We keep getting asked for a bare radio-controlled tracked carrier that growers and contractors can build on: a load bed, a sprayer, a small mower. I want our own version, sold as the 1.0 x 0.8 m size, with two motors and 2 kW of drive in total. Customers bolt on their own equipment, up to 100 kg. It has to climb a 30 degree bank with that on, at 2.5 km/h or better on the flat, and stay put on the bank with the power off. It works outdoors in mud and rain, so I want at least 80 mm under it.

Over everything, keep it within 1,150 mm long and 920 mm wide, for garden gates, and within 460 mm high as it ships with its transmitter. Bare mass no more than 150 kg, because that's what people's ramps take. Run it at 51.2 V, which suits the chargers our dealers have. One charge should last 45 minutes at full rated power and refill overnight, say 8 hours. The battery must come out for winter storage. If the radio drops out, the brakes must come on within a second, and there must be a way to stop it by hand on the machine itself.

Plan on 300 a year. We're a small steel fabrication shop: we can't cut gears or mould rubber, and two people put each machine together, so nothing should need a third pair of hands or careful shimming.

## Design

**What the bank asks of each track**

I size the drive at the mass limit: 150 kg of machine and 100 kg of load weigh 2,450 N. On 30 degrees the slope takes 1,226 N, and I allow a tenth of the ground load, 212 N, for track drag. That is about 720 N a side.

Tracks have to be bought. A 148 mm wide belt with 60 mm pitch and 37 links suits the footprint. An eight-tooth sprocket has a pitch radius of 8 x 60 / 2π = 76.4 mm, so each side needs 55 N m. Eleven teeth would be faster, but the same 70 N m drive would then pull only 666 N, which is too little. With eight it pulls 916 N.

The motors are 1 kW, 3.2 N m brushless units. Through a 30:1 worm box at 73% efficiency each gives 3.2 x 30 x 0.73 = 70 N m, and twice that at peak. At 3,200 rpm the sprocket turns at 107 rpm, which is 3.1 km/h.

**Fitting two drives between the tracks**

An in-line planetary box would put each motor across the machine. The motor is 196 mm long; with even 60 mm of gearhead, two take 512 of the 580 mm between the sprocket hubs, which leaves no room for the controller between them. A size 063 worm box turns the corner, so the motors lie lengthwise side by side with the controller between them. Both drives go at the front and the battery at the rear to balance them.

The worm's lead angle is only 6.5 degrees, but once it moves the load can drive it, so I don't count on it to hold. Each motor has a 4 N m spring-applied brake: 120 N m at the sprocket against 47 from the slope.

The sprocket overhangs the gearbox. At peak torque the track pulls with 140 / 0.0764 = 1,830 N, plus about 330 N of tension in each run. I take 2,700 N. At the end of the gearbox's hollow shaft, 98 mm away, that bends the 25 mm shaft with 265 N m, or 173 MPa if the shaft works alone. A 40 mm sleeve clamped between gearbox and sprocket hub cuts this to about 26 MPa in the shaft. The shaft is 42CrMo4, so that it survives if the clamp slackens.

**A beam that holds each wheel at both ends**

Driving forward from the front, the upper run is the tight one, so the rear idler can see 2 x 2,160 = 4.3 kN. On a stub axle 66 mm out from a box beam, that is 285 N m and 365 MPa in a 20 mm axle. I use an inverted U of 4 mm S235 instead, 132 mm wide, with the wheels inside and both axle ends held. The worst axle stress falls to about 90 MPa.

The belt's guide teeth come in pairs. The rollers are two pressed 4 mm dishes, 58 mm apart, straddling a 54 mm pair; the idler is a 20 mm rim running in the 24 mm between them. If one roller takes its side's whole scrub in a turn, at 0.7 friction and with 120 kg of machine under the load, that is about 755 N; I use 770. The parts as drawn, nearer 130 kg, make it 790, so the rollers have to be worked out again at that.

Two people have to fit these wheels, so each is built on its axle at the bench with sealed 6204 bearings and spacers. Rollers lift into slots open below; idlers slide in from the rear. There is 0.2 mm of play a side, which the nuts draw in, so there are no shims. Two M12 screws in the beam's end pull each idler back. It can go 36 mm forward to get the endless belt on and 15 mm back for wear.

**The frame**

Three 40 x 40 x 3 cross tubes join the beams. A bolted frame would come apart for shipping, but it fits a pallet whole, and welding in a jig is what this shop does. Each gearbox stands on an arm of 100 x 20 x 2.5 tube, cantilevered from the front cross tube. Track pull loads it with 361 N m in its weak direction and 416 N m sideways. At the rear foot bolts the two add to about 170 MPa, so the arms are S355. Sleeves through the arm's lower wall let the foot bolts clamp the top wall without crushing the tube.

Two angle rails carry the battery and four tapped M10 pads for the customer's posts. Most sheet and plate parts are laser cut, and folded where needed: at 300 a year that needs no dies. The roller dishes are drawn on a die, because a drawn rim gives a wide running face without a rolled and welded hoop. Shafts, hubs and spacers are turned. The frame is painted after welding.

**Power, and stopping it**

Sixteen lithium iron phosphate cells of 50 Ah give 51.2 V. Two motors at 26 A draw 52 A. A key switch and two latching stop buttons sit in series in one stop line, which feeds the main contactor, both driver boards' logic and gates, and both brake coils. The line leaves the battery by one pilot pin of its plug, passes the front button and comes back by the other pin. Any of the three switches, or a pulled battery plug, cuts the drive and drops the brakes.

The two driver boards share one finned aluminium case, each screwed through a thermal pad to a spreader that is drawn against the case wall. A separate box on top holds the receiver and a mixer board that turns throttle and steering into two track speeds. Motor leads and the battery lead meet at keyed plugs on the middle cross tube, below the load pads. The supply plug fits nothing else.

**Putting it together and keeping it running**

Frame first, then wheels, drives, shafts and sprockets. With the idlers forward the tracks are levered on and tensioned to 10 mm of sag. Controller, front stop button and battery come last. The battery comes off with four M6 nuts and one plug; its rear studs stand in slots, so it swings up by its front handles.

**Check against the request**

- Payload 100 kg: met; each pad takes 250 N on the level, and about 810 N on the bank with the load centred 600 mm above the floor, which puts about 30 MPa in the rails. Posts need over 151 mm of height to carry a bed across the electronics box.
- 30 degree climb: missed on stability, though the torque is there, 55 N m needed of 70. Grip, which must reach 0.58 of the ground load, and stability are to be tested. I estimate that a load centred about 600 mm above the floor is on the point of tipping nose-down. The front rollers and sprockets must therefore move forward on a longer belt, within the 105 mm of length left. How far has to be worked out for the highest load we allow, with a margin for braking downhill.
- Holding with power off: met for the brakes, 120 N m against 47; it needs the same grip as the climb and, nose-down, the same longer belt.
- Speed: met, 3.1 km/h.
- Drive power and voltage: met, 2 kW and 51.2 V.
- Clearance: met, 90 mm under the beams.
- Size: met, about 1,045 mm long with the idlers fully back, 825 mm over the axle nuts, 413 mm high with the transmitter lying on top for shipping.
- Mass: 120 kg by first estimate, though the parts as drawn add up to nearer 130; to be weighed.
- Running time: 50 / 52 h, or 58 minutes at rated power; to be tested.
- Charging: 50 Ah at 8 A is 6.3 hours plus the taper; to be tested.
- Battery removal: met, though a load bed that reaches over the battery has to come off first. The battery weighs about 25 kg, and two handles at the front would leave its rear edge to be steadied, so a third sits on the rear wall.
- Radio loss: set to brake within 0.5 s; to be tested.
- Hand stop: met. The button in the recess of the battery's rear wall can only be reached from behind, so a second one stands at the front, on a plate welded to the controller's tray. Its head is midway between the tracks and just ahead of the gearboxes, about 410 mm in from either side.
- Mud and rain: to be tested. Varnish on the mixer board wouldn't protect the receiver or the plugs, so the electronics box on top has a gasket under its lid and a gland with a hole for each wire.
- 300 a year with two fitters: no step needs shims; assembly time is to be tested, and so is whether two pairs of hands are enough at every step.

Three weak spots remain. At peak pull the sleeve joint is on the edge of opening: 31 kN of nut preload gives 41 MPa, and bending takes off 42, so before release the shaft nuts need more than their 100 N m, as far as the thread is worked out to bear it. The outer gearbox bearing then sees 2,700 x 186 / 64 = 7.8 kN, which the gearbox supplier must confirm. With the idler fully back, its clamp washers overhang the beam's end by 15 mm, so a belt worn that far should be replaced.

**Nose-heavy on the bank**

The longer belt, with its rollers and sprockets further forward, isn't in the model that follows, and that holds up its release.

design.py (build123d, millimetres) builds the pieces and their assembly, and ends with product, the parts list, where each made piece names the folder of its shop programs. Its other words: bodies: what moves as one, the first standing still; joins: how the copies of a body hold; joints: a tree, each at 0 in the pose drawn; stops: copies that meet at the end of a range; couples: gears, screws, belts and cables; rolls: how it runs on the floor; cables: drawn only; order: each copy with the way it comes from, and how far; show: about six seconds of the product at work; along: threaded on before the wire is fixed; carries: the load of its use; yearly: how many are made in a year; spec: the ratings, loads, sizes and flows of such a product; drives: what moves each axis; tools: tool points with their payload. Part 1 of 4:

FILE: design.py
"""Dual-motor rubber tracked chassis, 1.0 x 0.8 m. The drives stand at the front (-x); the left track is at -y."""
import math

from build123d import *


LEFT, RIGHT = -1, 1
SIDES = (LEFT, RIGHT)
CUT = Mode.SUBTRACT

# Axes
TRACK_Y = 312  # middle of each track
DRIVE_Y = 158  # middle of each gearbox and motor
SPROCKET_Z = 199
ROLLER_X = (200, 510)
ROLLER_Z = 110
IDLER_X, IDLER_Z = 782, 150
SLIDE_FORWARD, SLIDE_BACK = 36, 15  # the idler goes forward to fit the track, and back to take up 1.3% of its length

# Rubber track 148 x 60 x 37
TRACK_W, TRACK_PITCH, TRACK_LINKS = 148, 60, 37
BAND_IN, BAND_OUT = 8, 4  # rubber under and over the cords
LUG_H, LUG_DRAFT, LUG_SINK = 18, 20, 3
LUG_IN, LUG_OUT = 18, 66  # ends of a lug's crown, from the middle
LUG_FIRST = 54  # along the upper run, from the sprocket
GUIDE_IN, GUIDE_OUT, GUIDE_H = 12, 27, 28
WINDOW_L, WINDOW_W = 26, 20  # for the sprocket's teeth
BEAD = 1  # the mould's seam along both edges
BOW_R, BOW_RUN = 400, 10  # the stiff band bows out between front roller and sprocket

# Track beam
BEAM_W, BEAM_T, BEAM_BEND = 132, 4, 4
BEAM_BOTTOM, BEAM_TOP = 90, 210
BEAM_NOSE, BEAM_FRONT, BEAM_REAR = 136, 143, 802
BEAM_STEP = (160, 185)  # heights between which the nose is cut back
BEAM_CORNER = 8
BEAM_IN = BEAM_W / 2 - BEAM_T
SLOT_X, SLOT_W = (357, 646), 16
SLOT_ROWS = ((177, 122), (119, 100))  # height, length
IDLER_GAP_X, IDLER_GAP_W = 630, 52
AXLE_HOLE, MOUTH = 20.5, 1.5  # under the washers the axles' slots open to the edge, with a lead-in
FORK_PLAY = 0.2  # a side, until the cap nuts draw the walls in

# Frame
TUBE, TUBE_WALL, TUBE_R = 40, 3, 5  # cross tubes
TUBE_L = 2 * TRACK_Y - BEAM_W
ARM_W, ARM_H, ARM_WALL, ARM_R = 100, 20, 2.5, 5  # EN 10219 hollow section
ARM_FRONT, ARM_REAR, NOSE_H = -93, 183, 53
ARM_TOP = SPROCKET_Z - 72
CRUSH_D, CRUSH_BORE, CRUSH_L, CRUSH_HOLE = 12, 8.4, 18, 12.2  # sleeves take the foot bolts' pull straight to the arm's top wall
RAIL, RAIL_T, RAIL_BEND, RAIL_FRONT, RAIL_REAR = 40, 4, 4, 345, 920  # angles under the load and the battery
RAIL_Z, RAIL_Y = 202, 182
STUD_X, STUD_Y, STUD_HOLE, STUD_SLOT = (640, 890), 160, 8, (20, 7)  # the rear studs stand in slots, and swing clear as the battery is lifted by its front
LOAD_X, LOAD_Y, LOAD_SPAN = 440, 158, 156  # four M10 pads for the posts of the buyer's load bed
LOAD_PAD, LOAD_PAD_T, LOAD_THREAD, LOAD_HOLE = 30, 12, 10, 11
LOAD_PAD_X, LOAD_Z = [LOAD_X + s * LOAD_SPAN / 2 for s in SIDES], RAIL_Z + RAIL_T + LOAD_PAD_T
CROSS_TUBES = ((ARM_REAR - TUBE / 2, ARM_TOP + TUBE / 2), (LOAD_X, RAIL_Z - TUBE / 2), (702, RAIL_Z - TUBE / 2))
TUBE_HOLES = ((-10, 0), (10, 0))  # M4 from below: they hold the supply socket on the middle tube, and vent the others
TRAY_T, TRAY_BEND, TRAY_L, TRAY_H = 4, 4, 234, 65  # under the controller
TRAY_LEG, TRAY_RELIEF = (21, 67), 4
STOP_BOX, STOP_BOX_H, STOP_EAR, STOP_GLAND, STOP_PLATE = 68, 53, 40, 16, (94, 81)  # the front stop button, on a plate at the tray's front edge
GUSSET_T, LARGE_GUSSET, SMALL_GUSSET, SNIPE = 4, 65, 32, 6  # tie the cross tubes to the beams' inner walls and to the arms' sides

# Track tensioner: two screws in the end of each beam draw the idler's axle back until the upper run sags 10 (330 N in the band)
PULL_D, PULL_PITCH, PULL_L, PULL_HOLE, PULL_Z = 12, 1.75, 80, 13.5, 30  # PULL_Z: above the axle
PULL_X = BEAM_REAR - PULL_D  # under the heads, which lie flush with the beam's end
LUG_T, LUG_INNER, LUG_UNDER = 12, 16, 12
BLOCK_T, BLOCK_R, BLOCK_EAR, BLOCK_BEVEL = 19.5, 15, (-43, -19), 3
UNDER_WEB = BEAM_TOP - BEAM_T - IDLER_Z
BLOCK_TOP = UNDER_WEB - 0.3
PULL_Y = BEAM_IN - FORK_PLAY - BLOCK_T / 2

# Wheels
ROLLER_D, DISH_T, DISH_DEPTH, DISH_R = 160, 4, 29, 8
DISH_Y = 29  # half the gap for the guide teeth
HUB_D, HUB_SPIGOT, HUB_BORE = 62, 58, 41  # hubs
ROLLER_HUB_L = 92
IDLER_HUB_L = ROLLER_HUB_L - 2 * BLOCK_T
WELD_PLAY = 0.5
WHEEL_BEARING, SEAT_D = (20, 47, 14), 46.98  # 6204-2RS in an N7 seat: its outer ring turns
IDLER_D, IDLER_W, IDLER_RIM_T, IDLER_DISC_T = 234, 20, 5, 6
IDLER_WINDOWS, IDLER_WINDOW_D, IDLER_WINDOW_R = 6, 52, 70
AXLE_D, AXLE_L, AXLE_END = 19.97, BEAM_W - 2, 24
END_THREAD, END_PITCH, RUN_OUT = 16, 2, 3
SPACER_D, SPACER_BORE, SPACER_FOOT = 27, 20.5, 36  # the side spacers widen to bridge the axle's slot
WASHER_D, WASHER_T, THICK_WASHER_T, SPRING_WASHER_T = 40, 3, 6, 3.5
CAP_NUT_H, CAP_NUT_DEPTH = 28, 21
CHAMFER = 0.5

# Sprocket and its shaft
TEETH, SPROCKET_T = 8, 15
PITCH_R = TEETH * TRACK_PITCH / (2 * math.pi)
ROOT_R, TIP_R = PITCH_R - BAND_IN, 86
TOOTH_ROOT, TOOTH_TIP = 22, 10
KIDNEYS, KIDNEY_R, KIDNEY_W, KIDNEY_ARC, KIDNEY_FIRST = 3, 42, 18, 60, 10
BOSS_D, BOSS_COLLAR, BOSS_L = 44, 52, 44
SHAFT_BORE, SHAFT_D, SHAFT_END = 25, 24.97, 31
SLEEVE_D, SLEEVE_BORE = 40, 25.1  # clamped between gearbox and sprocket, it takes most of the bending off a shaft that has no step there
KEY_W, KEY_H, KEY_DEPTH, KEYWAY_TOP = 8, 7, 4, 15.8  # DIN 6885 for a 25 shaft
LONG_KEY, SHORT_KEY = 70, 32
NUT_H, PIN_HOLE = 14.8, 4

# Worm gearbox NMRV063, 30:1; once it turns, its load can drive it, so the motor has a brake
BOX_X, BOX_Y, BOX_FOOT, BOX_TOP, BOX_WALL, BOX_SOLE = 72, 51.5, 72, 102, 5, 7
WORM_Z, HOLLOW_L = 63, 112
FOOT_HOLES = [(x, y) for x in (-50, 50) for y in (-42.5, 42.5)]  # NMRV063 foot, 100 x 85
FOOT_HOLE, M8_WASHER = 8.5, 1.6
DRUM_R, DRUM_Y, LID_Y, LID_SCREWS = 64, 38, 44, 8
MODULE, WHEEL_TEETH, WHEEL_W, BACKLASH = 3.25, 30, 22, 0.4  # single-start worm
WORM_R = WORM_Z - MODULE * WHEEL_TEETH / 2
NOSE_X, NOSE_BORE = -60, 52  # the outer face of the worm's nose bearing, and its seat
CIRCLIP_T, CIRCLIP_W, CIRCLIP_EYE, CIRCLIP_GAP, CIRCLIP_GROOVE, CIRCLIP_GROOVE_W = 2, 4.7, 2.5, 12, 55, 2.15  # DIN 472 for a 52 bore: it takes the worm's thrust
FLANGE, FLANGE_T, FLANGE_X, FLANGE_HOLE = 120, 12, 110, 48
SHAFT_GAP = TRACK_Y - BOSS_L / 2 - DRIVE_Y - HOLLOW_L / 2  # the sleeve's length
PIN_OUT = THICK_WASHER_T + NUT_H + PIN_HOLE / 2 + 1  # split pin, from the face that the washer lies on
LONG_KEY_Z, SHORT_KEY_Z = -HOLLOW_L / 2, SHAFT_GAP + BOSS_L / 2

# Brushless brake motor
MOTOR_R, MOTOR_FIN, MOTOR_END, STATOR_D, STATOR_BORE = 53, 58, 152, 98, 56
STACK, SLOTS, POLES = (32, 92), 12, 8
COWL_R, COWL_END, COWL_SCREW_X = 68, 196, 158
BRAKE_D, BRAKE, BRAKE_DISC = 87, (114, 149), (139, 145)  # spring-applied, on the inside of the rear shield
HALL_BOARD = (107, 108.6)
LEAD_X, HALL_X, LEAD_Y = 101, 111, 16

# Controller
CASE_L, CASE_W, CASE_H, CASE_X = 190, 114, 74, 119
CASE_WALL, FIN_H, FIN_T, FIN_PITCH = 2.5, 2.5, 1.6, 4
CASE_Z = ARM_TOP + TUBE + TRAY_H + CASE_H / 2
PORTS = [(y, z) for y in (-50, 50) for z in (-29.5, 29.5)] + [(0, 33.5)]
PORT_DEPTH = 12
GASKET_T, GASKET_GAP = 1.5, 1  # sponge under both end plates and the white box's lid, free and squeezed
PLATE_T, PLATE_BEND, PLATE_FOOT, PLATE_X = 1.5, 1.5, 17, CASE_L / 2 + GASKET_GAP
FOOT_X, FOOT_Y, LOOSE_M4 = PLATE_X + 11.5, 50, 5  # LOOSE_M4: holes that must meet across a bend
# Each driver board is screwed through its pad to a heat spreader, which goes in free and is then drawn to the case's land from outside
SPREADER_L, SPREADER_W, SPREADER_T, SPREADER_PLAY, LAND_Z = 189, 40, 6, 0.3, 30.5
PAD_L, PAD_W, PAD_T = 176, 44, 0.5
BOARD_L, BOARD_W, BOARD_T, BOARD_HOLE = 172, 98, 1.6, 3.2
BOARD_Z = SPREADER_T + PAD_T - LAND_Z
BOARD_SCREWS = [(x, 0) for x in (-66, -28, 0, 28, 56)]
DRAW_SCREWS, DRAW_SEAT, DRAW_BORE = [(-14, 0), (42, 0)], 33.5, 8.5  # under the white box and on the tray
PHASE_POSTS, PLUS_POST, MINUS_POST, POST_H = [(x, -31) for x in (-14, 14, 42)], (70, 31), (70, -31), 7  # M4 terminals for ring lugs
HALL_PLUG, LINK_PLUG, STOP_PLUG = (-44, -43), (-64, -43), (-78, -43)
ENTRY, ENTRY_Y, ENTRY_IN, ENTRY_OUT = 32, 26, 10, 30  # two M32 glands in the rear plate
PHASE_D, HALL_D, SUPPLY_D, PILOT_D = 10, 5, 5.5, 1.6
ENTRY_WAYS = {"phases": (PHASE_D, 6, 0), "supply": (SUPPLY_D, -1, -7.3), "other supply": (SUPPLY_D, -1, 7.3),
              "hall": (HALL_D, -7.5, -3.2), "link": (5.2, -7.5, 3.2), "pilot": (PILOT_D, -2.5, 0)}  # diameter, y, z in the left gland; the right one is turned round

# Connectors on the middle cross tube, below the load pads
INLINE_D, INLINE_THREAD, INLINE_Y, INLINE_L, INLINE_TIE = 32, 25, 46, 85, 24  # one for each motor, on its own side
SUPPLY_W, SUPPLY_H, SUPPLY_ENDS, SUPPLY_POLE = 46, 21, (-30, 14, 34, 78), 10  # along x: the socket's back, its shoulder, its nose, the plug's back

# White box with the mixer board and the receiver
WHITE_L, WHITE_W, WHITE_H, WHITE_SEAM, WHITE_WALL = 102, 112, 62, 40, 2.5
WHITE_X, WHITE_Z = 149, CASE_Z + CASE_H / 2
WHITE_POSTS = [(x, y) for x in (-44, 44) for y in (-49, 49)]
OUTLET_Y, OUTLET_Z, OUTLET_PITCH = -15, 28, 2.8  # the gland has a hole for each wire
MIXER_L, MIXER_W, MIXER_Y, MIXER_Z = 76, 56, -12, 8
MIXER_HOLES, MIXER_HOLE = [(x, y) for x in (-33, 33) for y in (-23, 23)], 3.2
MIXER_LINKS, MIXER_RADIO = ((22, -11), (22, 11)), (-8, 22)
RECEIVER_Y = 33

# Battery
BATTERY_X, BATTERY_Z = 767, RAIL_Z + RAIL_T
BATTERY_L, BATTERY_W, BATTERY_H, BATTERY_LIP = 310, 345, 154, 22
SKIN, SKIN_BEND, CORNER_GAP = 1.5, 1.5, 0.8
LIP_PLAY, SEAL_LEG, SEAL_FOOT = 1, 1.5, 2.2  # a sponge seal on the cover's edge fills the lap and is squeezed by a third
BASE_L, BASE_W = BATTERY_L + 2 * (SKIN + LIP_PLAY), BATTERY_W + 2 * (SKIN + LIP_PLAY)
COVER_H = BATTERY_H - SKIN - SKIN_BEND
LIP_SCREW_Y, LIP_SCREW_Z, CLINCH_HOLE = (-85, 0, 85), 13, 5.4
STUDS = [(x - BATTERY_X, s * STUD_Y) for x in STUD_X for s in SIDES]
GLAND_Y, GLAND_Z, GLAND_HOLE = 66, (98, 65), 16.3
HANDLE_Y, HANDLE_Z = 120, 92
REAR_HANDLE = (5, 90)  # y, z; it lies across, beside the well
BAIL_X, BAIL_HINGE, BAIL_GRIP = -8, -19.5, 42
HANDLE_HOLES = [(y, z) for y in (-12, 12) for z in (-36, 36)] + [(0, 0)]
WELL, WELL_DEPTH, WELL_AT = 100, 44, (114, 94)  # in the rear wall; it keeps stop button and key inside the box's outline
STOP_AT, KEY_AT, CHARGE_AT, PANEL_HOLE = (134, 118), (134, 70), (88, 70), 22.3
NOTCH_W, NOTCH_TO = 3.2, 13  # keeps the key switch from turning in its 22 mm panel hole
STOP_TRAVEL, SWITCH_DEPTH, CHARGE_DEPTH = 5, 47, 19
CELL_L, CELL_T, CELL_H, CELL_POST, CELL_ROWS, CELL_Y = 148, 27, 127, 60.5, 8, 39
CELL_Z = SKIN + 1
POST_TOP = CELL_Z + CELL_H + 3
CELLS_Y = CELL_Y - (CELL_ROWS - 1) * CELL_T / 2
END_PLATE_T, SHEET_T, BAND_T, BAR_T = 5, 1, 0.5, 2  # epoxy casing and lid round the cells
CASING_L, CASING_W = 2 * (CELL_L + SHEET_T) - 1, CELL_ROWS * CELL_T - 1 + 2 * END_PLATE_T
FOAM_L, FOAM_W, TERMINAL_GAP = 170, 25, 48
BULKHEAD_L, BULKHEAD_H, BULKHEAD_FOOT = 280, 105, 22
BULKHEAD_Y = CELLS_Y + CASING_W / 2 + 1
CONTACTOR_AT, FUSE_AT, BMS_AT, PRECHARGER_AT = (-100, 135), (0, 150), (0, 108), (108, 135)
CONTACTOR_EAR, FUSE_EAR, BMS_EAR, PRECHARGER_EAR, EAR_T = 34, 48, 68, 30, 3
CONTACTOR_H, FUSE_H, BMS_H, PRECHARGER_H, GEAR_POST = 48, 24, 28, 20, 6
GEAR_STUDS = [(x + s * ear, y) for (x, y), ear in ((CONTACTOR_AT, CONTACTOR_EAR), (FUSE_AT, FUSE_EAR), (BMS_AT, BMS_EAR), (PRECHARGER_AT, PRECHARGER_EAR)) for s in SIDES]
STRAP_Y, STRAP_W, STRAP_T = (-60, 88), 16, 0.8
PACKET_L, PACKET_PINCH = 205, 27
LEAD_D, PILOT_OFF = 7.2, 4.8  # 16 mm2; the stop line goes out beside the black lead and comes back beside the red one

# Transmitter, lying on the left track and motor
RADIO_X, RADIO_Y, RADIO_TILT, RADIO_T = 219, -314.5, 26, 40
RADIO_Z = SPROCKET_Z + PITCH_R + BAND_OUT + LUG_H - (LUG_IN - TRACK_Y - RADIO_Y) * math.tan(math.radians(RADIO_TILT))
GIMBAL_X, GIMBAL_Y = 52, 117


# ---------------------------------------------------------------- shapes used throughout
def polar(r, degrees):
    return r * math.cos(math.radians(degrees)), r * math.sin(math.radians(degrees))


def block(x0, x1, y0, y1, z0, z1, mode=Mode.ADD):
    with Locations(((x0 + x1) / 2, (y0 + y1) / 2, (z0 + z1) / 2)):
        Box(abs(x1 - x0), abs(y1 - y0), abs(z1 - z0), mode=mode)


def rounds(d, start, end, axis="Z", at=((0, 0),), mode=Mode.ADD):
    """Cylinders along an axis; at gives the other two coordinates, in the order x, y, z."""
    middle, k = (start + end) / 2, "XYZ".index(axis)
    with Locations(*[(*p[:k], middle, *p[k:]) for p in at]):
        Cylinder(d / 2, abs(end - start), rotation=((0, 90, 0), (90, 0, 0), (0, 0, 0))[k], mode=mode)


def outline(points):
    """A polygon; a third number rounds that corner."""
    if sum(a[0] * b[1] - a[1] * b[0] for a, b in zip(points, [*points[1:], points[0]])) < 0:
        points = points[::-1]
    with BuildSketch() as sketch:
        Polygon(*[p[:2] for p in points], align=None)
        for p in points:
            if len(p) > 2:
                fillet(sketch.vertices().sort_by_distance((*p[:2], 0))[0], p[2])
    return sketch.sketch


def prism(sketch, start, end, axis="Z", mode=Mode.ADD):
    """Extrudes a sketch along an axis; the sketch has the other two coordinates, in the order x, y, z."""
    plane, way = {"X": (Plane.YZ, 1), "Y": (Plane.XZ, -1), "Z": (Plane.XY, 1)}[axis]
    extrude(plane.offset(way * start) * sketch, amount=end - start, dir=plane.z_dir * way, mode=mode)


def slab(length, width, corner, x=0, y=0):
    with BuildSketch() as sketch:
        with Locations((x, y)):
            RectangleRounded(length, width, corner)
    return sketch.sketch


def turned(profile):
    """A piece revolved about z from (radius, z) points."""
    with BuildPart() as part:
        revolve(Plane.XZ * outline(profile), Axis.Z)
    return part.part


def ring(bore, d, length):
    return turned([(bore / 2, 0), (d / 2, 0), (d / 2, length), (bore / 2, length)])


def channel(width, height, t, r):
    """Section of a bent U: the web's outer face on the first axis, the legs up."""
    w = width / 2
    return outline([(-w, height), (-w, 0, r + t), (w, 0, r + t), (w, height), (w - t, height), (w - t, t, r), (t - w, t, r), (t - w, height)])


def bent_angle(foot, height, t, r):
    """Section of a bent L with its outer corner at the origin."""
    return outline([(0, height), (0, 0, r + t), (foot, 0), (foot, t), (t, t, r), (t, height)])


def tube_section(width, height, wall, r):
    return slab(width, height, r) - slab(width - 2 * wall, height - 2 * wall, r - wall)


# ---------------------------------------------------------------- track
WRAPS = [(0, SPROCKET_Z, PITCH_R), (IDLER_X, IDLER_Z, IDLER_D / 2 + BAND_IN), *[(x, ROLLER_Z, ROLLER_D / 2 + BAND_IN) for x in ROLLER_X[::-1]]]


def bow(start, end):
    """The circle of the bow, which leaves one wheel and meets the next with a short straight run."""
    (x0, z0, r0), (x1, z1, r1) = start, end
    a, b, span = math.hypot(BOW_R - r0, BOW_RUN), math.hypot(BOW_R - r1, BOW_RUN), math.hypot(x1 - x0, z1 - z0)
    dx, dz = polar(a, math.degrees(math.atan2(z1 - z0, x1 - x0) - math.acos((a**2 + span**2 - b**2) / (2 * a * span))))
    return x0 + dx, z0 + dz, BOW_R


WRAPS.append(bow(WRAPS[-1], WRAPS[0]))


def track_runs():
    """For each straight run: its outward direction, its length, and the angle that it then wraps."""
    runs = []
    for (x0, z0, r0), (x1, z1, r1) in zip(WRAPS, WRAPS[1:] + WRAPS[:1]):
        span = math.hypot(x1 - x0, z1 - z0)
        runs.append((math.degrees(math.atan2(z1 - z0, x1 - x0) + math.acos((r0 - r1) / span)), math.sqrt(span**2 - (r0 - r1) ** 2)))
    return [(a, length, (a - b) % 360) for (a, length), (b, _) in zip(runs, runs[1:] + runs[:1])]


def on_wrap(k, angle, lift=0):
    x, z, r = WRAPS[k % len(WRAPS)]
    dx, dz = polar(r + lift, angle)
    return x + dx, z + dz


LOOP = sum(length + math.radians(wrap) * WRAPS[(k + 1) % len(WRAPS)][2] for k, (_, length, wrap) in enumerate(track_runs()))
LINK = LOOP / TRACK_LINKS
TOOTH_ANGLE = track_runs()[0][0] + math.degrees((LINK * 1.5 - LUG_FIRST) % LINK / PITCH_R)  # the tooth that stands in the first window


def track_station(s):
    """The place s along the cords: x runs with the track, z points out of the loop."""
    s %= LOOP
    for k, (angle, length, wrap) in enumerate(track_runs()):
        if s <= length:
            (x, z), (dx, dz) = on_wrap(k, angle), polar(s, angle - 90)
            return Pos(x + dx, 0, z + dz) * Rot(0, 90 - angle, 0)
        turn = math.degrees((s - length) / WRAPS[(k + 1) % len(WRAPS)][2])
        if turn <= wrap:
            x, z = on_wrap(k + 1, angle - turn)
            return Pos(x, 0, z) * Rot(0, 90 - angle + turn, 0)
        s -= length + math.radians(wrap) * WRAPS[(k + 1) % len(WRAPS)][2]


def track_loop(lift):
    with BuildSketch() as sketch:
        with BuildLine():
            for k, (angle, _, wrap) in enumerate(track_runs()):
                Line(on_wrap(k, angle, lift), on_wrap(k + 1, angle, lift))
                ThreePointArc(*[on_wrap(k + 1, angle - wrap * f, lift) for f in (0, 0.5, 1)])
        make_face()
    return sketch.sketch


def tread_lug():
    crown = BAND_OUT + LUG_H
    with BuildPart() as lug:
        for top in ([(-8, LUG_IN), (11, LUG_IN), (-4, LUG_OUT), (-21, LUG_OUT)], [(0, 26), (21, 26), (21, 38), (0, 38)]):  # slanted bar and its spur
            extrude(Pos(0, 0, crown) * outline(top), amount=LUG_H + LUG_SINK, dir=(0, 0, -1), taper=-LUG_DRAFT)
        with Locations(*[(0, y, crown) for y in range(24, LUG_OUT, 8)]):  # fine grooves
            Box(60, 2, 2, mode=CUT)
    return lug.part


def guide_tooth():
    with BuildPart() as tooth:
        with BuildSketch(Plane.XY.offset(2 - BAND_IN)):
            with Locations((0, (GUIDE_IN + GUIDE_OUT) / 2)):
                Rectangle(25, GUIDE_OUT - GUIDE_IN)
        with BuildSketch(Plane.XY.offset(-BAND_IN - GUIDE_H)):
            with Locations((0, GUIDE_IN + 6)):
                Rectangle(10, 8)
        loft(ruled=True)
    return tooth.part


def make_track():
    half = [tread_lug(), guide_tooth()]
    link = half + [shape.mirror(Plane.XZ) for shape in half]
    with BuildPart() as track:
        prism(track_loop(BAND_OUT) - track_loop(-BAND_IN), -TRACK_W / 2, TRACK_W / 2, "Y")
        prism(track_loop(BEAD - BAND_OUT) - track_loop(-BAND_OUT), -(TRACK_W + BEAD) / 2, (TRACK_W + BEAD) / 2, "Y")
        with Locations(*[track_station(LUG_FIRST + (k + 0.5) * LINK) for k in range(TRACK_LINKS)]):
            Box(WINDOW_L, WINDOW_W, 4 * BAND_IN, mode=CUT)
        add([track_station(LUG_FIRST + k * LINK) * shape for k in range(TRACK_LINKS) for shape in link])
    return track.part


# ---------------------------------------------------------------- frame
def beam_wall():
    """Outline of a beam's wall from the top down, as (x, z, corner radius)."""
    return [(BEAM_FRONT, BEAM_TOP), (BEAM_FRONT, BEAM_STEP[1], 30), (BEAM_NOSE, BEAM_STEP[0], 30), (BEAM_NOSE, BEAM_BOTTOM, BEAM_CORNER), (BEAM_REAR, BEAM_BOTTOM, BEAM_CORNER), (BEAM_REAR, BEAM_TOP)]


def axle_slots():
    """In a beam's wall: down from each roller and back from the idler. The axle bears on the slot's round end."""
    r, play = AXLE_HOLE / 2, (AXLE_HOLE - AXLE_D) / 2
    ways = [(x, ROLLER_Z, -90, ROLLER_Z - BEAM_BOTTOM) for x in ROLLER_X] + [(IDLER_X - SLIDE_FORWARD, IDLER_Z, 0, BEAM_REAR - IDLER_X + SLIDE_FORWARD)]
    with BuildSketch() as sketch:
        for x, z, turn, length in ways:
            half = [(play, r), (length - MOUTH, r), (length + 1, r + MOUTH + 1)]
            with Locations(Pos(x, z) * Rot(0, 0, turn)):
                add(outline(half + [(a, -b) for a, b in half[::-1]]))
                with Locations((play, 0)):
                    Circle(r)
    return sketch.sketch


def make_left_beam():
    with BuildPart() as beam:
        prism(Pos(0, BEAM_TOP) * Rot(0, 0, 180) * channel(BEAM_W, BEAM_TOP - BEAM_BOTTOM, BEAM_T, BEAM_BEND), BEAM_NOSE, BEAM_REAR, "X")
        prism(outline(beam_wall()), -BEAM_W, BEAM_W, "Y", Mode.INTERSECT)
        prism(slab(2 * (BEAM_REAR - IDLER_GAP_X), IDLER_GAP_W, BEAM_CORNER, BEAM_REAR), BEAM_TOP - 2 * BEAM_T, BEAM_TOP, mode=CUT)
        with BuildSketch(Plane.XZ):  # slots in the outer wall
            for z, length in SLOT_ROWS:
                with Locations(*[(x, z) for x in SLOT_X]):
                    SlotOverall(length, SLOT_W)
        extrude(amount=BEAM_W, mode=CUT)
        prism(axle_slots(), -BEAM_W, BEAM_W, "Y", CUT)
    return beam.part


def make_right_beam():
    with BuildPart() as beam:
        add(make_left_beam())
        mirror(about=Plane.XZ, mode=Mode.REPLACE)
    return beam.part


def make_cross_tube():
    with BuildPart() as tube:
        prism(tube_section(TUBE, TUBE, TUBE_WALL, TUBE_R), -TUBE_L / 2, TUBE_L / 2, "Y")
        rounds(4, -TUBE / 2, 0, at=TUBE_HOLES, mode=CUT)  # M4
    return tube.part


def make_drive_arm():
    with BuildPart() as arm:
        prism(tube_section(ARM_W, ARM_H, ARM_WALL, ARM_R), ARM_FRONT, ARM_REAR, "X")
        prism(outline([(ARM_FRONT, -ARM_H / 2), (ARM_FRONT + ARM_H, ARM_H / 2), (ARM_FRONT, ARM_H / 2)]), -ARM_W, ARM_W, "Y", CUT)  # mitre
        rounds(FOOT_HOLE, -ARM_H, ARM_H, at=FOOT_HOLES, mode=CUT)
        rounds(CRUSH_HOLE, -ARM_H, ARM_H / 2 - ARM_WALL, at=FOOT_HOLES, mode=CUT)  # spot faces the top wall from below
    return arm.part


def make_arm_nose():
    with BuildPart() as nose:
        prism(tube_section(ARM_H, ARM_W, ARM_WALL, ARM_R), 0, NOSE_H)
        prism(outline([(-ARM_H / 2, 0), (ARM_H / 2, 0), (ARM_H / 2, ARM_H)]), -ARM_W, ARM_W, "Y", CUT)  # mitre
    return nose.part


def make_crush_sleeve():
    return ring(CRUSH_BORE, CRUSH_D, CRUSH_L)


def rail_holes():
    """In the left rail's foot; y is measured from the outside of its upright."""
    with BuildSketch() as sketch:
        with Locations(*[(x, RAIL_Y - LOAD_Y) for x in LOAD_PAD_X]):
            Circle(LOAD_HOLE / 2)
        with Locations((STUD_X[0], RAIL_Y - STUD_Y)):
            Circle(STUD_HOLE / 2)
        with Locations((STUD_X[1], RAIL_Y - STUD_Y)):
            SlotOverall(*STUD_SLOT)
    return sketch.sketch


def make_left_rail():
    with BuildPart() as rail:
        prism(bent_angle(RAIL, RAIL, RAIL_T, RAIL_BEND), RAIL_FRONT, RAIL_REAR, "X")
        prism(rail_holes(), 0, RAIL_T, mode=CUT)
    return rail.part


def make_right_rail():
    with BuildPart() as rail:
        add(make_left_rail())
        mirror(about=Plane.XZ, mode=Mode.REPLACE)
    return rail.part


def make_load_pad():
    with BuildPart() as pad:
        block(-LOAD_PAD / 2, LOAD_PAD / 2, -LOAD_PAD / 2, LOAD_PAD / 2, 0, LOAD_PAD_T)
        rounds(LOAD_THREAD, 0, LOAD_PAD_T, mode=CUT)  # M10
    return pad.part


TRAY_NOTCH = CASE_W / 2 - TRAY_T - TRAY_BEND - 2
TRAY_HOLES = [(x * FOOT_X, y * FOOT_Y) for x in SIDES for y in SIDES]


def make_controller_tray():
    """Lies on its back: the face that carries the controller is z = 0."""
    with BuildPart() as tray:
        prism(slab(TRAY_L, CASE_W, 5), 0, TRAY_T)
        for s in SIDES:
            block(TRAY_LEG[0] - TRAY_RELIEF, TRAY_LEG[1] + TRAY_RELIEF, s * TRAY_NOTCH, s * CASE_W, 0, TRAY_T, CUT)
        prism(channel(CASE_W, TRAY_H, TRAY_T, TRAY_BEND), *TRAY_LEG, "X")
        rounds(4, 0, TRAY_T, at=TRAY_HOLES, mode=CUT)  # M4
    return tray.part


def make_stop_plate():
    """Stands at the tray's front edge; the stop button's box lies on x = 0, round the origin."""
    width, height = STOP_PLATE
    with BuildPart() as plate:
        prism(slab(width, height, 5, 0, (STOP_BOX - height) / 2), 0, TRAY_T, "X")
        rounds(4, 0, TRAY_T, "X", [(s * STOP_EAR, 0) for s in SIDES], CUT)  # M4
    return plate.part


def gusset_outline(size):
    """Its corner is sniped to clear the tube's weld."""
    return outline([(SNIPE, 0), (size, 0), (size, SNIPE), (SNIPE, size), (0, size), (0, SNIPE)])


def make_large_gusset():
    with BuildPart() as gusset:
        prism(gusset_outline(LARGE_GUSSET), 0, GUSSET_T)
    return gusset.part


def make_small_gusset():
    with BuildPart() as gusset:
        prism(gusset_outline(SMALL_GUSSET), 0, GUSSET_T)
    return gusset.part


def tension_lug_outline():
    """Round the screw, with the beam's wall at +x and its web at +y; sniped to clear the bend."""
    wall, web = BEAM_IN - PULL_Y, UNDER_WEB - PULL_Z
    return outline([(-LUG_INNER, -LUG_UNDER, 6), (wall, -LUG_UNDER), (wall, web - SNIPE), (wall - SNIPE, web), (-LUG_INNER, web)])


def make_tension_lug():
    with BuildPart() as lug:
        prism(tension_lug_outline(), 0, LUG_T)
        rounds(PULL_HOLE, 0, LUG_T, mode=CUT)
    return lug.part


def tension_block_outline():
    """Round the axle; the ear reaches up in front of the lug, which stops it, and slides under the beam's web, so that the screw can't tip it."""
    front, rear = BLOCK_EAR
    r = BLOCK_R
    return outline([(front, BLOCK_TOP), (front, 0, 10), (-r, -r, 10), (r, -r, 10), (r, r, 10), (rear, r, 5), (rear, BLOCK_TOP)])


def make_tension_block():
    with BuildPart() as part:
        prism(tension_block_outline(), 0, BLOCK_T)
        chamfer(part.edges().filter_by(Axis.X).group_by(Axis.Y)[-1], BLOCK_BEVEL)  # clears the beam's bend, and leads the idler in
        rounds(SPACER_BORE, 0, BLOCK_T, mode=CUT)
        rounds(PULL_D, *BLOCK_EAR, "X", [(PULL_Z, BLOCK_T / 2)], CUT)  # M12
    return part.part


# ---------------------------------------------------------------- wheels
def make_roller_dish():
    r, hole = ROLLER_D / 2, (HUB_SPIGOT + WELD_PLAY) / 2
    return turned([(hole, 0), (r, 0, DISH_R + DISH_T), (r, DISH_DEPTH), (r - DISH_T, DISH_DEPTH), (r - DISH_T, DISH_T, DISH_R), (hole, DISH_T)])


def hub_bore(length):
    """Two seats for 6204 bearings, from the upper end down."""
    seat, c = SEAT_D / 2, CHAMFER
    upper = [(seat + c, length / 2), (seat, length / 2 - c), (seat, length / 2 - WHEEL_BEARING[2]), (HUB_BORE / 2, length / 2 - WHEEL_BEARING[2])]
    return upper + [(r, -z) for r, z in upper[::-1]]


def hub_outside(length, collar):
    """Spigots at both ends of a collar that reaches from collar[0] to collar[1], from the lower end up."""
    r, h, c = HUB_SPIGOT / 2, length / 2, CHAMFER
    return [(r - c, -h), (r, c - h), (r, collar[0]), (HUB_D / 2, collar[0]), (HUB_D / 2, collar[1]), (r, collar[1]), (r, h - c), (r - c, h)]


ROLLER_COLLAR, IDLER_COLLAR = (-DISH_Y, DISH_Y), (-IDLER_DISC_T / 2 - 8, -IDLER_DISC_T / 2)


def make_roller_hub():
    return turned(hub_outside(ROLLER_HUB_L, ROLLER_COLLAR) + hub_bore(ROLLER_HUB_L))


def make_idler_hub():
    return turned(hub_outside(IDLER_HUB_L, IDLER_COLLAR) + hub_bore(IDLER_HUB_L))


def make_idler_disc():
    with BuildPart() as disc:
        with BuildSketch():
            Circle(IDLER_D / 2 - IDLER_RIM_T - 0.15)  # the rim is drawn tight round it before its seam is welded
            Circle((HUB_SPIGOT + WELD_PLAY) / 2, mode=CUT)
            with PolarLocations(IDLER_WINDOW_R, IDLER_WINDOWS):
                Circle(IDLER_WINDOW_D / 2, mode=CUT)
        extrude(amount=IDLER_DISC_T)
    return disc.part


def make_idler_rim():
    return ring(IDLER_D - 2 * IDLER_RIM_T, IDLER_D, IDLER_W)


def threaded_end(d, shoulder, length):
    """From a seat of diameter d over its shoulder to the end of an M16 thread, which runs out under the washer."""
    r = END_THREAD / 2
    return [(d / 2, shoulder - CHAMFER), (d / 2 - CHAMFER, shoulder), (r, shoulder), (r, shoulder + length - 1.5), (r - 1.5, shoulder + length), (0, shoulder + length)]


def make_axle():
    end = threaded_end(AXLE_D, AXLE_L / 2, AXLE_END)
    return turned([(r, -z) for r, z in end[::-1]] + end)


def sleeve(length, d=SPACER_D, hole=SPACER_BORE):
    r, bore, c = d / 2, hole / 2, CHAMFER
    return [(bore, c), (bore + c, 0), (r, 0), (r, length), (bore + c, length), (bore, length - c)]


ROLLER_SPACER_L, IDLER_SPACER_L = ROLLER_HUB_L - 2 * WHEEL_BEARING[2], IDLER_HUB_L - 2 * WHEEL_BEARING[2]
SIDE_SPACER_L = BEAM_IN - FORK_PLAY - ROLLER_HUB_L / 2


def make_roller_spacer():
    return turned(sleeve(ROLLER_SPACER_L))


def make_idler_spacer():
    return turned(sleeve(IDLER_SPACER_L))


def side_spacer_outside():
    """From the bearing's inner ring up to the beam's wall, where a chamfer leads it in."""
    r, foot = SPACER_D / 2, SPACER_FOOT / 2
    return [(r, 0), (r, 2), (foot, 2 + foot - r), (foot, SIDE_SPACER_L - 1), (foot - 1, SIDE_SPACER_L)]


def make_side_spacer():
    plain = sleeve(SIDE_SPACER_L)
    return turned(plain[:2] + side_spacer_outside() + plain[4:])


def bearing_split(bore, d):
    return bore + 0.32 * (d - bore)


def raceway(r, width):
    return [(r, 0.25 * width), (r - 1.2, 0.4 * width), (r - 1.2, 0.6 * width), (r, 0.75 * width)]


def make_inner_ring(bore, d, width):
    r = bearing_split(bore, d) / 2
    return turned([(bore / 2, 0), (r, 0), *raceway(r, width), (r, width), (bore / 2, width)])


def make_outer_ring(bore, d, width):
    """With its balls and seals."""
    seal, lip = bearing_split(bore, d) / 2 + 0.03, d / 2 - 0.16 * (d - bore)
    return turned([(seal, 0.3), (lip, 0.3), (lip, 0), (d / 2, 0), (d / 2, width), (lip, width), (lip, width - 0.3), (seal, width - 0.3), *raceway(seal, width)[::-1]])


# ---------------------------------------------------------------- sprocket and shaft
def sprocket_outline():
    """The first tooth points along +y."""
    with BuildSketch() as sketch:
        Circle(ROOT_R)
        foot = math.sqrt(ROOT_R**2 - (TOOTH_ROOT / 2) ** 2) - 1
        with PolarLocations(0, TEETH):
            add(outline([(-TOOTH_ROOT / 2, foot), (TOOTH_ROOT / 2, foot), (TOOTH_TIP / 2, TIP_R, 4), (-TOOTH_TIP / 2, TIP_R, 4)]))
        fillet([v for v in sketch.vertices() if abs(math.hypot(v.X, v.Y) - ROOT_R) < 0.01 and abs(v.Y) > 0.01], 3)
        Circle((BOSS_D + WELD_PLAY) / 2, mode=CUT)
        for k in range(KIDNEYS):
            start = KIDNEY_FIRST + 360 * k / KIDNEYS
            SlotArc(Edge.make_three_point_arc(*[polar(KIDNEY_R, start + f * KIDNEY_ARC) for f in (-0.5, 0, 0.5)]), KIDNEY_W, mode=CUT)
    return sketch.sketch


def make_sprocket():
    with BuildPart() as sprocket:
        prism(sprocket_outline(), 0, SPROCKET_T)
    return sprocket.part


def make_sprocket_hub():
    h, c, r, bore = BOSS_L / 2, CHAMFER, BOSS_D / 2, SHAFT_BORE / 2
    with BuildPart() as hub:
        add(turned([(bore, c - h), (bore + c, -h), (BOSS_COLLAR / 2, -h), (BOSS_COLLAR / 2, -SPROCKET_T / 2), (r, -SPROCKET_T / 2), (r, h - c), (r - c, h), (bore + c, h), (bore, h - c)]))
        block(0, KEYWAY_TOP, -KEY_W / 2, KEY_W / 2, -h, h, CUT)
    return hub.part


SHAFT_KEYS = ((LONG_KEY_Z, LONG_KEY), (SHORT_KEY_Z, SHORT_KEY))
SHAFT_SHOULDERS = (HOLLOW_L, SHAFT_GAP + BOSS_L - 1)  # the inner washer seats on its shoulder; the outer stays 1 off, and clamps hub, sleeve and hollow shaft
SHAFT_PINS = (-HOLLOW_L - PIN_OUT, SHAFT_GAP + BOSS_L + PIN_OUT)


def make_drive_shaft():
    """z = 0 lies at the outer end of the gearbox's hollow shaft, +z points to the sprocket; the keys lie at +x."""
    inner, outer = [threaded_end(SHAFT_D, z, SHAFT_END) for z in SHAFT_SHOULDERS]
    with BuildPart() as shaft:
        add(turned([(r, -z) for r, z in inner[::-1]] + outer))
        with BuildSketch(Plane.YZ.offset(SHAFT_BORE / 2 - KEY_DEPTH)):
            for z, length in SHAFT_KEYS:
                with Locations((0, z)):
                    SlotOverall(length, KEY_W, rotation=90)
        extrude(amount=KEY_H, mode=CUT)
        rounds(PIN_HOLE, -END_THREAD, END_THREAD, "X", [(0, z) for z in SHAFT_PINS], CUT)
    return shaft.part


def make_shaft_sleeve():
    return turned(sleeve(SHAFT_GAP, SLEEVE_D, SLEEVE_BORE))


def make_key(length):
    with BuildPart() as key:
        with BuildSketch():
            SlotOverall(length, KEY_W)
        extrude(amount=KEY_H)
        chamfer(key.faces().sort_by(Axis.Z)[0].edges() + key.faces().sort_by(Axis.Z)[-1].edges(), 0.3)
    return key.part


# Split pin ISO 1234, 4 x 25, opened
PIN_D = 3.6  # diameter over both legs
PIN_L = 25  # length from the eye's foot to the end of the short leg
PIN_C = 7.1  # width of the eye
PIN_B = 8  # height of the eye
PIN_A = 4  # the long leg beyond the short one
PIN_PIN = 16  # diameter of the pin or bolt that it goes through
PIN_OPEN = 60  # angle by which each leg is bent


def make_split_pin():
    gap = 0.01 * PIN_D  # half the play between the legs
    r = (PIN_C - PIN_D) / 2 + gap  # inside of the eye
    h = PIN_B - PIN_C / 2  # its centre
    r_foot = (h * h + gap * gap - r * r) / (2 * (r - gap))
    x, z = (r_foot + gap) * r / (r_foot + r), r_foot * h / (r_foot + r)
    with BuildPart() as pin:
        for side, length in ((1, PIN_L + PIN_A), (-1, PIN_L)):
            with BuildSketch() as section:  # half-round wire, the flat inside
                Circle(PIN_D / 2)
                with Locations((side * (gap - PIN_D), 0)):
                    Rectangle(2 * PIN_D, 2 * PIN_D, mode=Mode.SUBTRACT)
            bend, turn = PIN_D, math.radians(PIN_OPEN)
            x_bent, z_bent = side * (gap + bend - bend * math.cos(turn)), -PIN_PIN - bend * math.sin(turn)
            tail = length - PIN_PIN - bend * turn
            with BuildLine(Plane.XZ) as leg:
                Line((side * gap, 0), (side * gap, -PIN_PIN))
                TangentArc((side * gap, -PIN_PIN), (x_bent, z_bent), tangent=(0, -1))
                Line((x_bent, z_bent), (x_bent + side * tail * math.sin(turn), z_bent - tail * math.cos(turn)))
            sweep(section.sketch, path=leg.line)
        with BuildLine(Plane.XZ) as eye_line:
            foot = TangentArc((-gap, 0), (-x, z), tangent=(0, 1))
            eye = TangentArc((-x, z), (x, z), tangent=foot % 1)
            TangentArc((x, z), (gap, 0), tangent=eye % 1)
        sweep(section.sketch, path=eye_line.line)
    return pin.part


# ---------------------------------------------------------------- worm gearbox (bought); origin on the output axis, the cover at -y
LID_SCREW_AT = [polar(DRUM_R, (k + 0.5) * 360 / LID_SCREWS) for k in range(LID_SCREWS)]
SIDE_HOLES = [polar(47.5, 45 * k) for k in range(8)]  # NMRV063 side face, M8 on a 95 circle
FLANGE_TOP = [(s * FLANGE_HOLE, FLANGE_HOLE) for s in SIDES]
FLANGE_BOTTOM = [(s * FLANGE_HOLE, -FLANGE_HOLE) for s in SIDES]
ON_WORM = [(0, WORM_Z)]
CAP_HOLES, OIL_PLUG, PANEL_Y = [(s * 24, WORM_Z + t * 24) for s in SIDES for t in SIDES], [(0, 27)], 33


def lobed(d, places, lobe):
    with BuildSketch() as sketch:
        Circle(d / 2)
        with Locations(*places):
            Circle(lobe / 2)
    return sketch.sketch


def side_face(s):
    """The mounting face round the output: scalloped land, 80 spigot, seats for seal and bearing."""
    prism(lobed(100, SIDE_HOLES, 17), s * LID_Y, s * BOX_Y, "Y")
    rounds(80, s * BOX_Y, s * (BOX_Y + 2), "Y")
    rounds(8, s * 40, s * BOX_Y, "Y", SIDE_HOLES, CUT)
    rounds(70, s * 24, s * 60, "Y", mode=CUT)
    rounds(75, s * 24, s * 40, "Y", mode=CUT)


def front_panel():
    """Sunk between the front's rails; the bosses of end cap, screw holes and oil plug stand in it."""
    with BuildSketch() as sketch:
        with Locations((0, (BOX_TOP - BOX_FOOT) / 2 - 3)):
            Rectangle(2 * PANEL_Y, BOX_TOP + BOX_FOOT - 2)
        for d, places in ((60, ON_WORM), (13, CAP_HOLES), (18, OIL_PLUG)):
            with Locations(*places):
                Circle(d / 2, mode=CUT)
    return sketch.sketch


def make_gearbox_housing():
    middle, height = (BOX_TOP - BOX_FOOT) / 2, BOX_TOP + BOX_FOOT
    with BuildPart() as housing:
        prism(slab(2 * BOX_X, height, 5, 0, middle), -BOX_Y, BOX_Y, "Y")
        for s in SIDES:  # hollow flanks inside the four mounting faces
            prism(slab(2 * (BOX_X - BOX_WALL), height - 2 * BOX_SOLE, 3, 0, middle), s * 26, s * BOX_Y, "Y", CUT)
        rounds(68, -BOX_X, BOX_X, "X", ON_WORM)
        rounds(76, 30, BOX_X, "X", ON_WORM)
        rounds(72, -BOX_X, -50, "X", ON_WORM)
        prism(lobed(2 * DRUM_R, LID_SCREW_AT, 15), -DRUM_Y, DRUM_Y, "Y")
        prism(lobed(2 * DRUM_R - 4, LID_SCREW_AT, 15), DRUM_Y, LID_Y, "Y")
        for s in SIDES:  # cooling ribs, oil plug bosses
            for z in (46, 56, 66):
                block(-BOX_X + 1, BOX_X - 1, s * 20, s * 37, z, z + 2.5)
            block(-48, 22, s * 20, s * 36, 77, 81)
            block(50, 53, s * 20, s * 46, 40, BOX_TOP - 1)
            rounds(16, s * 20, s * 45, "Y", [(56, 56)])
            rounds(19, s * 45, s * 48, "Y", [(56, 56)])
            block(4, 10, s * 20, s * 39, 62, 76)
        prism(lobed(2 * DRUM_R - 3, LID_SCREW_AT, 16), -BOX_Y, -DRUM_Y, "Y", CUT)  # room for the cover
        prism(front_panel(), -BOX_X, 2 - BOX_X, "X", CUT)
        chin = outline([(-BOX_X, 0), (-BOX_X, -BOX_FOOT), (-30, -BOX_FOOT), (-30, 0)]) - lobed(2 * DRUM_R, LID_SCREW_AT, 15)
        prism(chin, -PANEL_Y, PANEL_Y, "Y", CUT)  # below the axis the front follows the drum, with fins
        for y in range(-24, 25, 8):
            prism(chin & outline([(-BOX_X, -14), (-60, -38, 30), (-30, -68), (-30, -14)]), y - 1.2, y + 1.2, "Y")
        for y in range(-28, 29, 8):  # fins on top
            block(-56, 44, y - 2.5, y + 2.5, BOX_TOP - 3, BOX_TOP, CUT)
        rounds(22, BOX_TOP - 3, BOX_TOP + 2, at=[(26, 0)])  # filler plug
        rounds(10, BOX_TOP - 3, BOX_TOP + 1.5, at=[(58, 0)])
        for s in SIDES:  # lightening pockets in the rails
            block(-34, 34, s * 39, s * 47, BOX_TOP - 2, BOX_TOP, CUT)
            block(-BOX_X, 2 - BOX_X, s * 40, s * 45, -30, 58, CUT)
            for z in (67, 93):
                block(-BOX_X, 3 - BOX_X, s * 38, s * 47, z - 3.5, z + 3.5, CUT)
            for x in (-61, -39.5, 39.5, 61):
                block(x - 3, x + 3, s * 38, s * 47, BOX_TOP - 3, BOX_TOP, CUT)
        rounds(FOOT_HOLE, -BOX_FOOT, BOX_SOLE - BOX_FOOT, at=FOOT_HOLES, mode=CUT)
        rounds(FOOT_HOLE, BOX_TOP - BOX_SOLE, BOX_TOP, at=FOOT_HOLES, mode=CUT)
        rounds(FOOT_HOLE, -BOX_X, BOX_WALL - BOX_X, "X", [(s * 42.5, z) for s in SIDES for z in (-50, 80)], CUT)
        rounds(6, -BOX_X, 8 - BOX_X, "X", CAP_HOLES, CUT)
        rounds(11, -BOX_X, 5 - BOX_X, "X", OIL_PLUG, CUT)
        rounds(112, -DRUM_Y, 24, "Y", mode=CUT)  # oil room
        rounds(44, -BOX_X, BOX_X, "X", ON_WORM, CUT)
        rounds(NOSE_BORE, -BOX_X, -45, "X", ON_WORM, CUT)
        rounds(CIRCLIP_GROOVE, NOSE_X - CIRCLIP_GROOVE_W, NOSE_X, "X", ON_WORM, CUT)
        rounds(62, 48, BOX_X, "X", ON_WORM, CUT)
        rounds(6, -DRUM_Y, 14 - DRUM_Y, "Y", LID_SCREW_AT, CUT)
        side_face(RIGHT)
    return housing.part


def make_gearbox_cover():
    with BuildPart() as cover:
        prism(lobed(2 * DRUM_R - 4, LID_SCREW_AT, 15), -LID_Y, -DRUM_Y, "Y")
        rounds(112, -DRUM_Y, 5 - DRUM_Y, "Y")
        rounds(84, -DRUM_Y, -24, "Y")
        rounds(6.4, -LID_Y, -DRUM_Y, "Y", LID_SCREW_AT, CUT)
        side_face(LEFT)
    return cover.part


def make_motor_adapter():
    """Along x from the gearbox's centre, on the worm's axis."""
    plate = FLANGE_X - FLANGE_T
    with BuildPart() as adapter:
        prism(slab(FLANGE, FLANGE, 10), plate, FLANGE_X, "X")
        rounds(62, 62, BOX_X, "X")
        rounds(78, BOX_X, plate - 12, "X")
        rounds(88, plate - 12, plate, "X")
        prism(outline([(plate - 16, -39), (plate, -56), (plate, 56), (plate - 16, 39)]), -1.5, 1.5, "Y")  # gussets
        prism(outline([(plate - 16, -39), (plate, -56), (plate, 56), (plate - 16, 39)]), -1.5, 1.5)
        rounds(52, 62, FLANGE_X, "X", mode=CUT)
        rounds(80, FLANGE_X - 4, FLANGE_X, "X", mode=CUT)
        rounds(9, plate, FLANGE_X, "X", FLANGE_TOP, CUT)
        rounds(8, plate, FLANGE_X, "X", FLANGE_BOTTOM, CUT)  # M8
    return adapter.part


def make_lip_seal(bore, d, width):
    """As moulded: tight on the shaft and in the bore."""
    lip, r = bore / 2 - (d - bore) / 20, d / 2 + 0.15
    return turned([(lip, 2), (lip + 2, 1), (lip + 4, 1), (lip + 4, width - 2.5), (r - 2, width - 2.5), (r - 2, 0), (r, 0), (r, width), (lip + 2, width), (lip, 3)])


def make_end_cap():
    return turned([(0, 6), (23, 6), (23, 0), (26, 0), (26, 8), (18, 8), (18, 7.5), (0, 7.5)])


def make_worm_circlip():
    """As it sits in its groove, open towards +x."""
    r = CIRCLIP_GROOVE / 2
    eyes = [polar(r - CIRCLIP_W + 0.5, s * 22) for s in SIDES]
    with BuildPart() as circlip:
        with BuildSketch():
            Circle(r)
            with Locations((1, 0)):
                Circle(r - CIRCLIP_W + 1, mode=CUT)
            with Locations(*eyes):
                Circle(CIRCLIP_EYE)
            with Locations((r, 0)):
                Rectangle(r, CIRCLIP_GAP, mode=CUT)
        extrude(amount=CIRCLIP_T)
        rounds(CIRCLIP_EYE, 0, CIRCLIP_T, at=eyes, mode=CUT)
    return circlip.part


LEAD = math.pi * MODULE
FLANK = math.radians(20)

def make_worm():
    """Along z, right-handed; its hollow end takes the motor's shaft."""
    radii = [WORM_R + MODULE * f for f in (-1.2, -0.65, -0.1, 0.45, 1)]
    half = [360 / LEAD * (math.pi * MODULE / 4 - BACKLASH / 2 - (r - WORM_R) * math.tan(FLANK)) for r in radii]
    with BuildSketch() as section:
        with BuildLine():
            Spline(*[polar(r, -h) for r, h in zip(radii, half)])
            ThreePointArc(*[polar(radii[-1], f * half[-1]) for f in (-1, 0, 1)])
            Spline(*[polar(r, h) for r, h in zip(radii[::-1], half[::-1])])
            ThreePointArc(*[polar(radii[0], a) for a in (half[0], 180, -half[0])])
        make_face()
    turn = Solid.extrude_linear_with_rotation(section.face(), (0, 0, 0), (0, 0, LEAD / 2), 180)
    with BuildPart() as worm:
        add([Pos(0, 0, k * LEAD / 2) * Rot(0, 0, 180 * k) * turn for k in range(-5, 5)], clean=False)
        add(turned([(0, -60), (12.5, -60), (12.5, -45), (15, -45), (15, -40), (9.5, -34), (9.5, -2.5 * LEAD), (0, -2.5 * LEAD)]), clean=False)
        with BuildPart(mode=Mode.PRIVATE) as hollow_end:
            add(turned([(0, 2.5 * LEAD), (9.5, 2.5 * LEAD), (9.5, 34), (20, 44), (20, 48), (17.5, 48), (17.5, 104), (10, 104), (9.5, 103.5), (9.5, 62), (0, 62)]))
            block(0, 12.3, -3, 3, 64, 104, CUT)
        add(hollow_end.part, clean=False)
    return worm.part


def make_worm_wheel():
    """Bronze rim along z."""
    pitch_r = MODULE * WHEEL_TEETH / 2
    involute = lambda r: math.tan(a := math.acos(min(1, pitch_r * math.cos(FLANK) / r))) - a
    radii = [pitch_r + MODULE * f for f in (-1.2, 0, 1)]
    half = [math.degrees((math.pi * MODULE / 4 - BACKLASH / 2) / pitch_r + involute(pitch_r) - involute(r)) for r in radii]
    twist, step = math.degrees(WHEEL_W * LEAD / (2 * math.pi * WORM_R) / pitch_r), 360 / WHEEL_TEETH
    with BuildPart() as wheel:
        for s in SIDES:
            with BuildSketch(Plane.XY.offset(s * WHEEL_W / 2)):
                with BuildLine():
                    for k in range(WHEEL_TEETH):
                        a = (k + 0.5) * step - 90 + s * twist / 2
                        ThreePointArc(*[polar(r, a - h) for r, h in zip(radii, half)])
                        Line(polar(radii[2], a - half[2]), polar(radii[2], a + half[2]))
                        ThreePointArc(*[polar(r, a + h) for r, h in zip(radii[::-1], half[::-1])])
                        Line(polar(radii[0], a + half[0]), polar(radii[0], a + step - half[0]))
                make_face()
        loft(ruled=True)
        rounds(80, -WHEEL_W, WHEEL_W, mode=CUT)
    return wheel.part


def make_hollow_shaft():
    """NMRV063 output: bore 25 H8, 112 long, with an 8 keyway."""
    half = [(40, WHEEL_W / 2), (26, 14), (26, 24), (22.5, 24), (22.5, HOLLOW_L / 2), (SHAFT_BORE / 2 + CHAMFER, HOLLOW_L / 2), (SHAFT_BORE / 2, HOLLOW_L / 2 - CHAMFER)]
    with BuildPart() as shaft:
        add(turned(half + [(r, -z) for r, z in half[::-1]]))
        block(0, KEYWAY_TOP, -KEY_W / 2, KEY_W / 2, -HOLLOW_L, HOLLOW_L, CUT)
    return shaft.part


# ---------------------------------------------------------------- motor (bought); along x from its flange
def make_motor_flange():
    with BuildPart() as flange:
        prism(slab(FLANGE, FLANGE, 10), 0, FLANGE_T, "X")
        rounds(79.95, -3, 0, "X")
        rounds(STATOR_D, FLANGE_T, FLANGE_T + 3, "X")
        rounds(58, FLANGE_T, 19, "X")
        rounds(47, 4, 19, "X", mode=CUT)
        rounds(32, -3, 4, "X", mode=CUT)
        rounds(9, 0, FLANGE_T, "X", FLANGE_TOP + FLANGE_BOTTOM, CUT)
    return flange.part


def make_motor_housing():
    with BuildPart() as housing:
        with BuildSketch(Plane.YZ.offset(FLANGE_T)):
            Circle(MOTOR_R)
            with GridLocations(8, 0, 9, 1):
                Rectangle(3.5, 2 * MOTOR_FIN)
            with GridLocations(0, 8, 1, 9):
                Rectangle(2 * MOTOR_FIN, 3.5)
            Circle(STATOR_D / 2, mode=CUT)
        extrude(amount=MOTOR_END - FLANGE_T)
        rounds(12, -MOTOR_FIN, -40, at=[(LEAD_X, 0)], mode=CUT)  # ways for the leads
        rounds(7, -MOTOR_FIN - 1, -40, at=[(HALL_X, LEAD_Y)], mode=CUT)
    return housing.part


def make_stator():
    with BuildPart() as stator:
        with BuildSketch(Plane.YZ.offset(STACK[0])):
            Circle(STATOR_D / 2)
            Circle(STATOR_D / 2 - 6, mode=CUT)
            with PolarLocations(36, SLOTS):
                Rectangle(16, 7)
            with PolarLocations(29, SLOTS):
                Rectangle(4, 12)
            Circle(STATOR_BORE / 2, mode=CUT)
        extrude(amount=STACK[1] - STACK[0])
    return stator.part


def make_winding():
    length, middle = STACK[1] - STACK[0], sum(STACK) / 2
    with BuildPart() as coil:
        prism(slab(length + 14, 16, 6, middle) - slab(length + 2, 7, 0.5, middle), 32, 42)
    with BuildPart() as winding:
        add([Rot(360 * k / SLOTS, 0, 0) * coil.part for k in range(SLOTS)])
        add(Pos(STACK[1] + 5, 0, 0) * Rot(0, 90, 0) * ring(66, 76, 8))  # joints of the three phases
    return winding.part


def make_rotor():
    with BuildPart() as rotor:
        with BuildSketch(Plane.YZ.offset(STACK[0])):
            Circle(STATOR_BORE / 2 - 0.6)
            with PolarLocations(STATOR_BORE / 2 - 1, POLES):  # gaps between the magnets
                Rectangle(6, 3, mode=CUT)
            Circle(11, mode=CUT)
        extrude(amount=STACK[1] - STACK[0])
    return rotor.part


def make_motor_shaft():
    with BuildPart() as shaft:
        for d, start, end in ((18.98, -42, 0), (20, 0, 18), (26, 18, STACK[0]), (22, STACK[0], 146), (15, 146, 184)):
            rounds(d, start, end, "X")
        block(-40, -8, -2.98, 2.98, -12, -5)  # key 6 x 6
        block(BRAKE_DISC[0] - 6, BRAKE_DISC[1] - 1, -3, 3, -13.5, -5)  # and the brake's
    return shaft.part


def make_hall_board():
    with BuildPart() as board:
        rounds(76, *HALL_BOARD, "X")
        rounds(44, *HALL_BOARD, "X", mode=CUT)
        for a in (60, 90, 120):  # Hall sensors
            y, z = polar(25.5, a)
            block(STACK[1] + 2, HALL_BOARD[0], y - 2, y + 2, z - 1, z + 1)
    return board.part


def make_brake_magnet():
    """With its springs, armature and friction flange, released; it carries the Hall board."""
    with BuildPart() as magnet:
        rounds(BRAKE_D, *BRAKE, "X")
        rounds(BRAKE_D, BRAKE_DISC[0] - 0.1, BRAKE_DISC[1] + 0.1, "X", mode=CUT)
        rounds(7, *BRAKE, "X", [polar(39, a) for a in (90, 210, 330)])  # pillars
        rounds(6, HALL_BOARD[1], BRAKE[0], "X", [polar(33, a) for a in (30, 150, 250)])
        rounds(44, *BRAKE, "X", mode=CUT)
    return magnet.part


def make_brake_disc():
    with BuildPart() as disc:
        rounds(68, *BRAKE_DISC, "X")
        rounds(34, BRAKE_DISC[0] - 7, BRAKE_DISC[0], "X")
        rounds(44, BRAKE_DISC[1] - 0.5, BRAKE_DISC[1], "X", mode=CUT)
        rounds(22, *BRAKE, "X", mode=CUT)
        block(*BRAKE, -3, 3, -13.8, 0, CUT)
    return disc.part


COWL_SCREWS = [Rot(a, 0, 0) * Pos(COWL_SCREW_X, 0, COWL_R) for a in range(0, 360, 90)]


def make_motor_shield():
    with BuildPart() as shield:
        rounds(2 * MOTOR_R + 4, MOTOR_END, MOTOR_END + 10, "X")
        rounds(STATOR_D, MOTOR_END - 3, MOTOR_END, "X")
        rounds(42, 145, MOTOR_END, "X")
        block(MOTOR_END + 2, MOTOR_END + 10, -5, 5, 1.6 - COWL_R, COWL_R - 1.6)  # lugs for the cowl
        block(MOTOR_END + 2, MOTOR_END + 10, 1.6 - COWL_R, COWL_R - 1.6, -5, 5)
        rounds(2 * COWL_R - 3.2, 0, COWL_END, "X", mode=Mode.INTERSECT)
        rounds(35, 145, 157, "X", mode=CUT)
        rounds(24, 157, MOTOR_END + 10, "X", mode=CUT)
        with Locations(*COWL_SCREWS):
            Cylinder(2, 20, mode=CUT)  # M4
    return shield.part


def make_motor_fan():
    with BuildPart() as fan:
        rounds(26, 166, 184, "X")
        rounds(100, 166, 168, "X")
        with BuildSketch(Plane.YZ.offset(168)):
            with PolarLocations(34, 8):
                Rectangle(30, 2)
        extrude(amount=16)
        rounds(15, 166, 184, "X", mode=CUT)
    return fan.part


def make_motor_cowl():
    r, t = COWL_R, 1.6
    with BuildPart() as cowl:
        add(Rot(0, 90, 0) * turned([(r, MOTOR_END + 1), (r, COWL_END, 12), (0, COWL_END), (0, COWL_END - t), (r - t, COWL_END - t, 12 - t), (r - t, MOTOR_END + 1)]))
        with BuildSketch(Plane.YZ.offset(COWL_END)):  # grille
            with Locations(*[(y, z) for y in range(-45, 46, 10) for z in range(-45, 46, 10) if 15 < math.hypot(y, z) < 50]):
                Rectangle(7.5, 7.5)
        extrude(amount=-t, mode=CUT)
        with Locations(*COWL_SCREWS):
            Cylinder(2.2, 4 * t, mode=CUT)
    return cowl.part
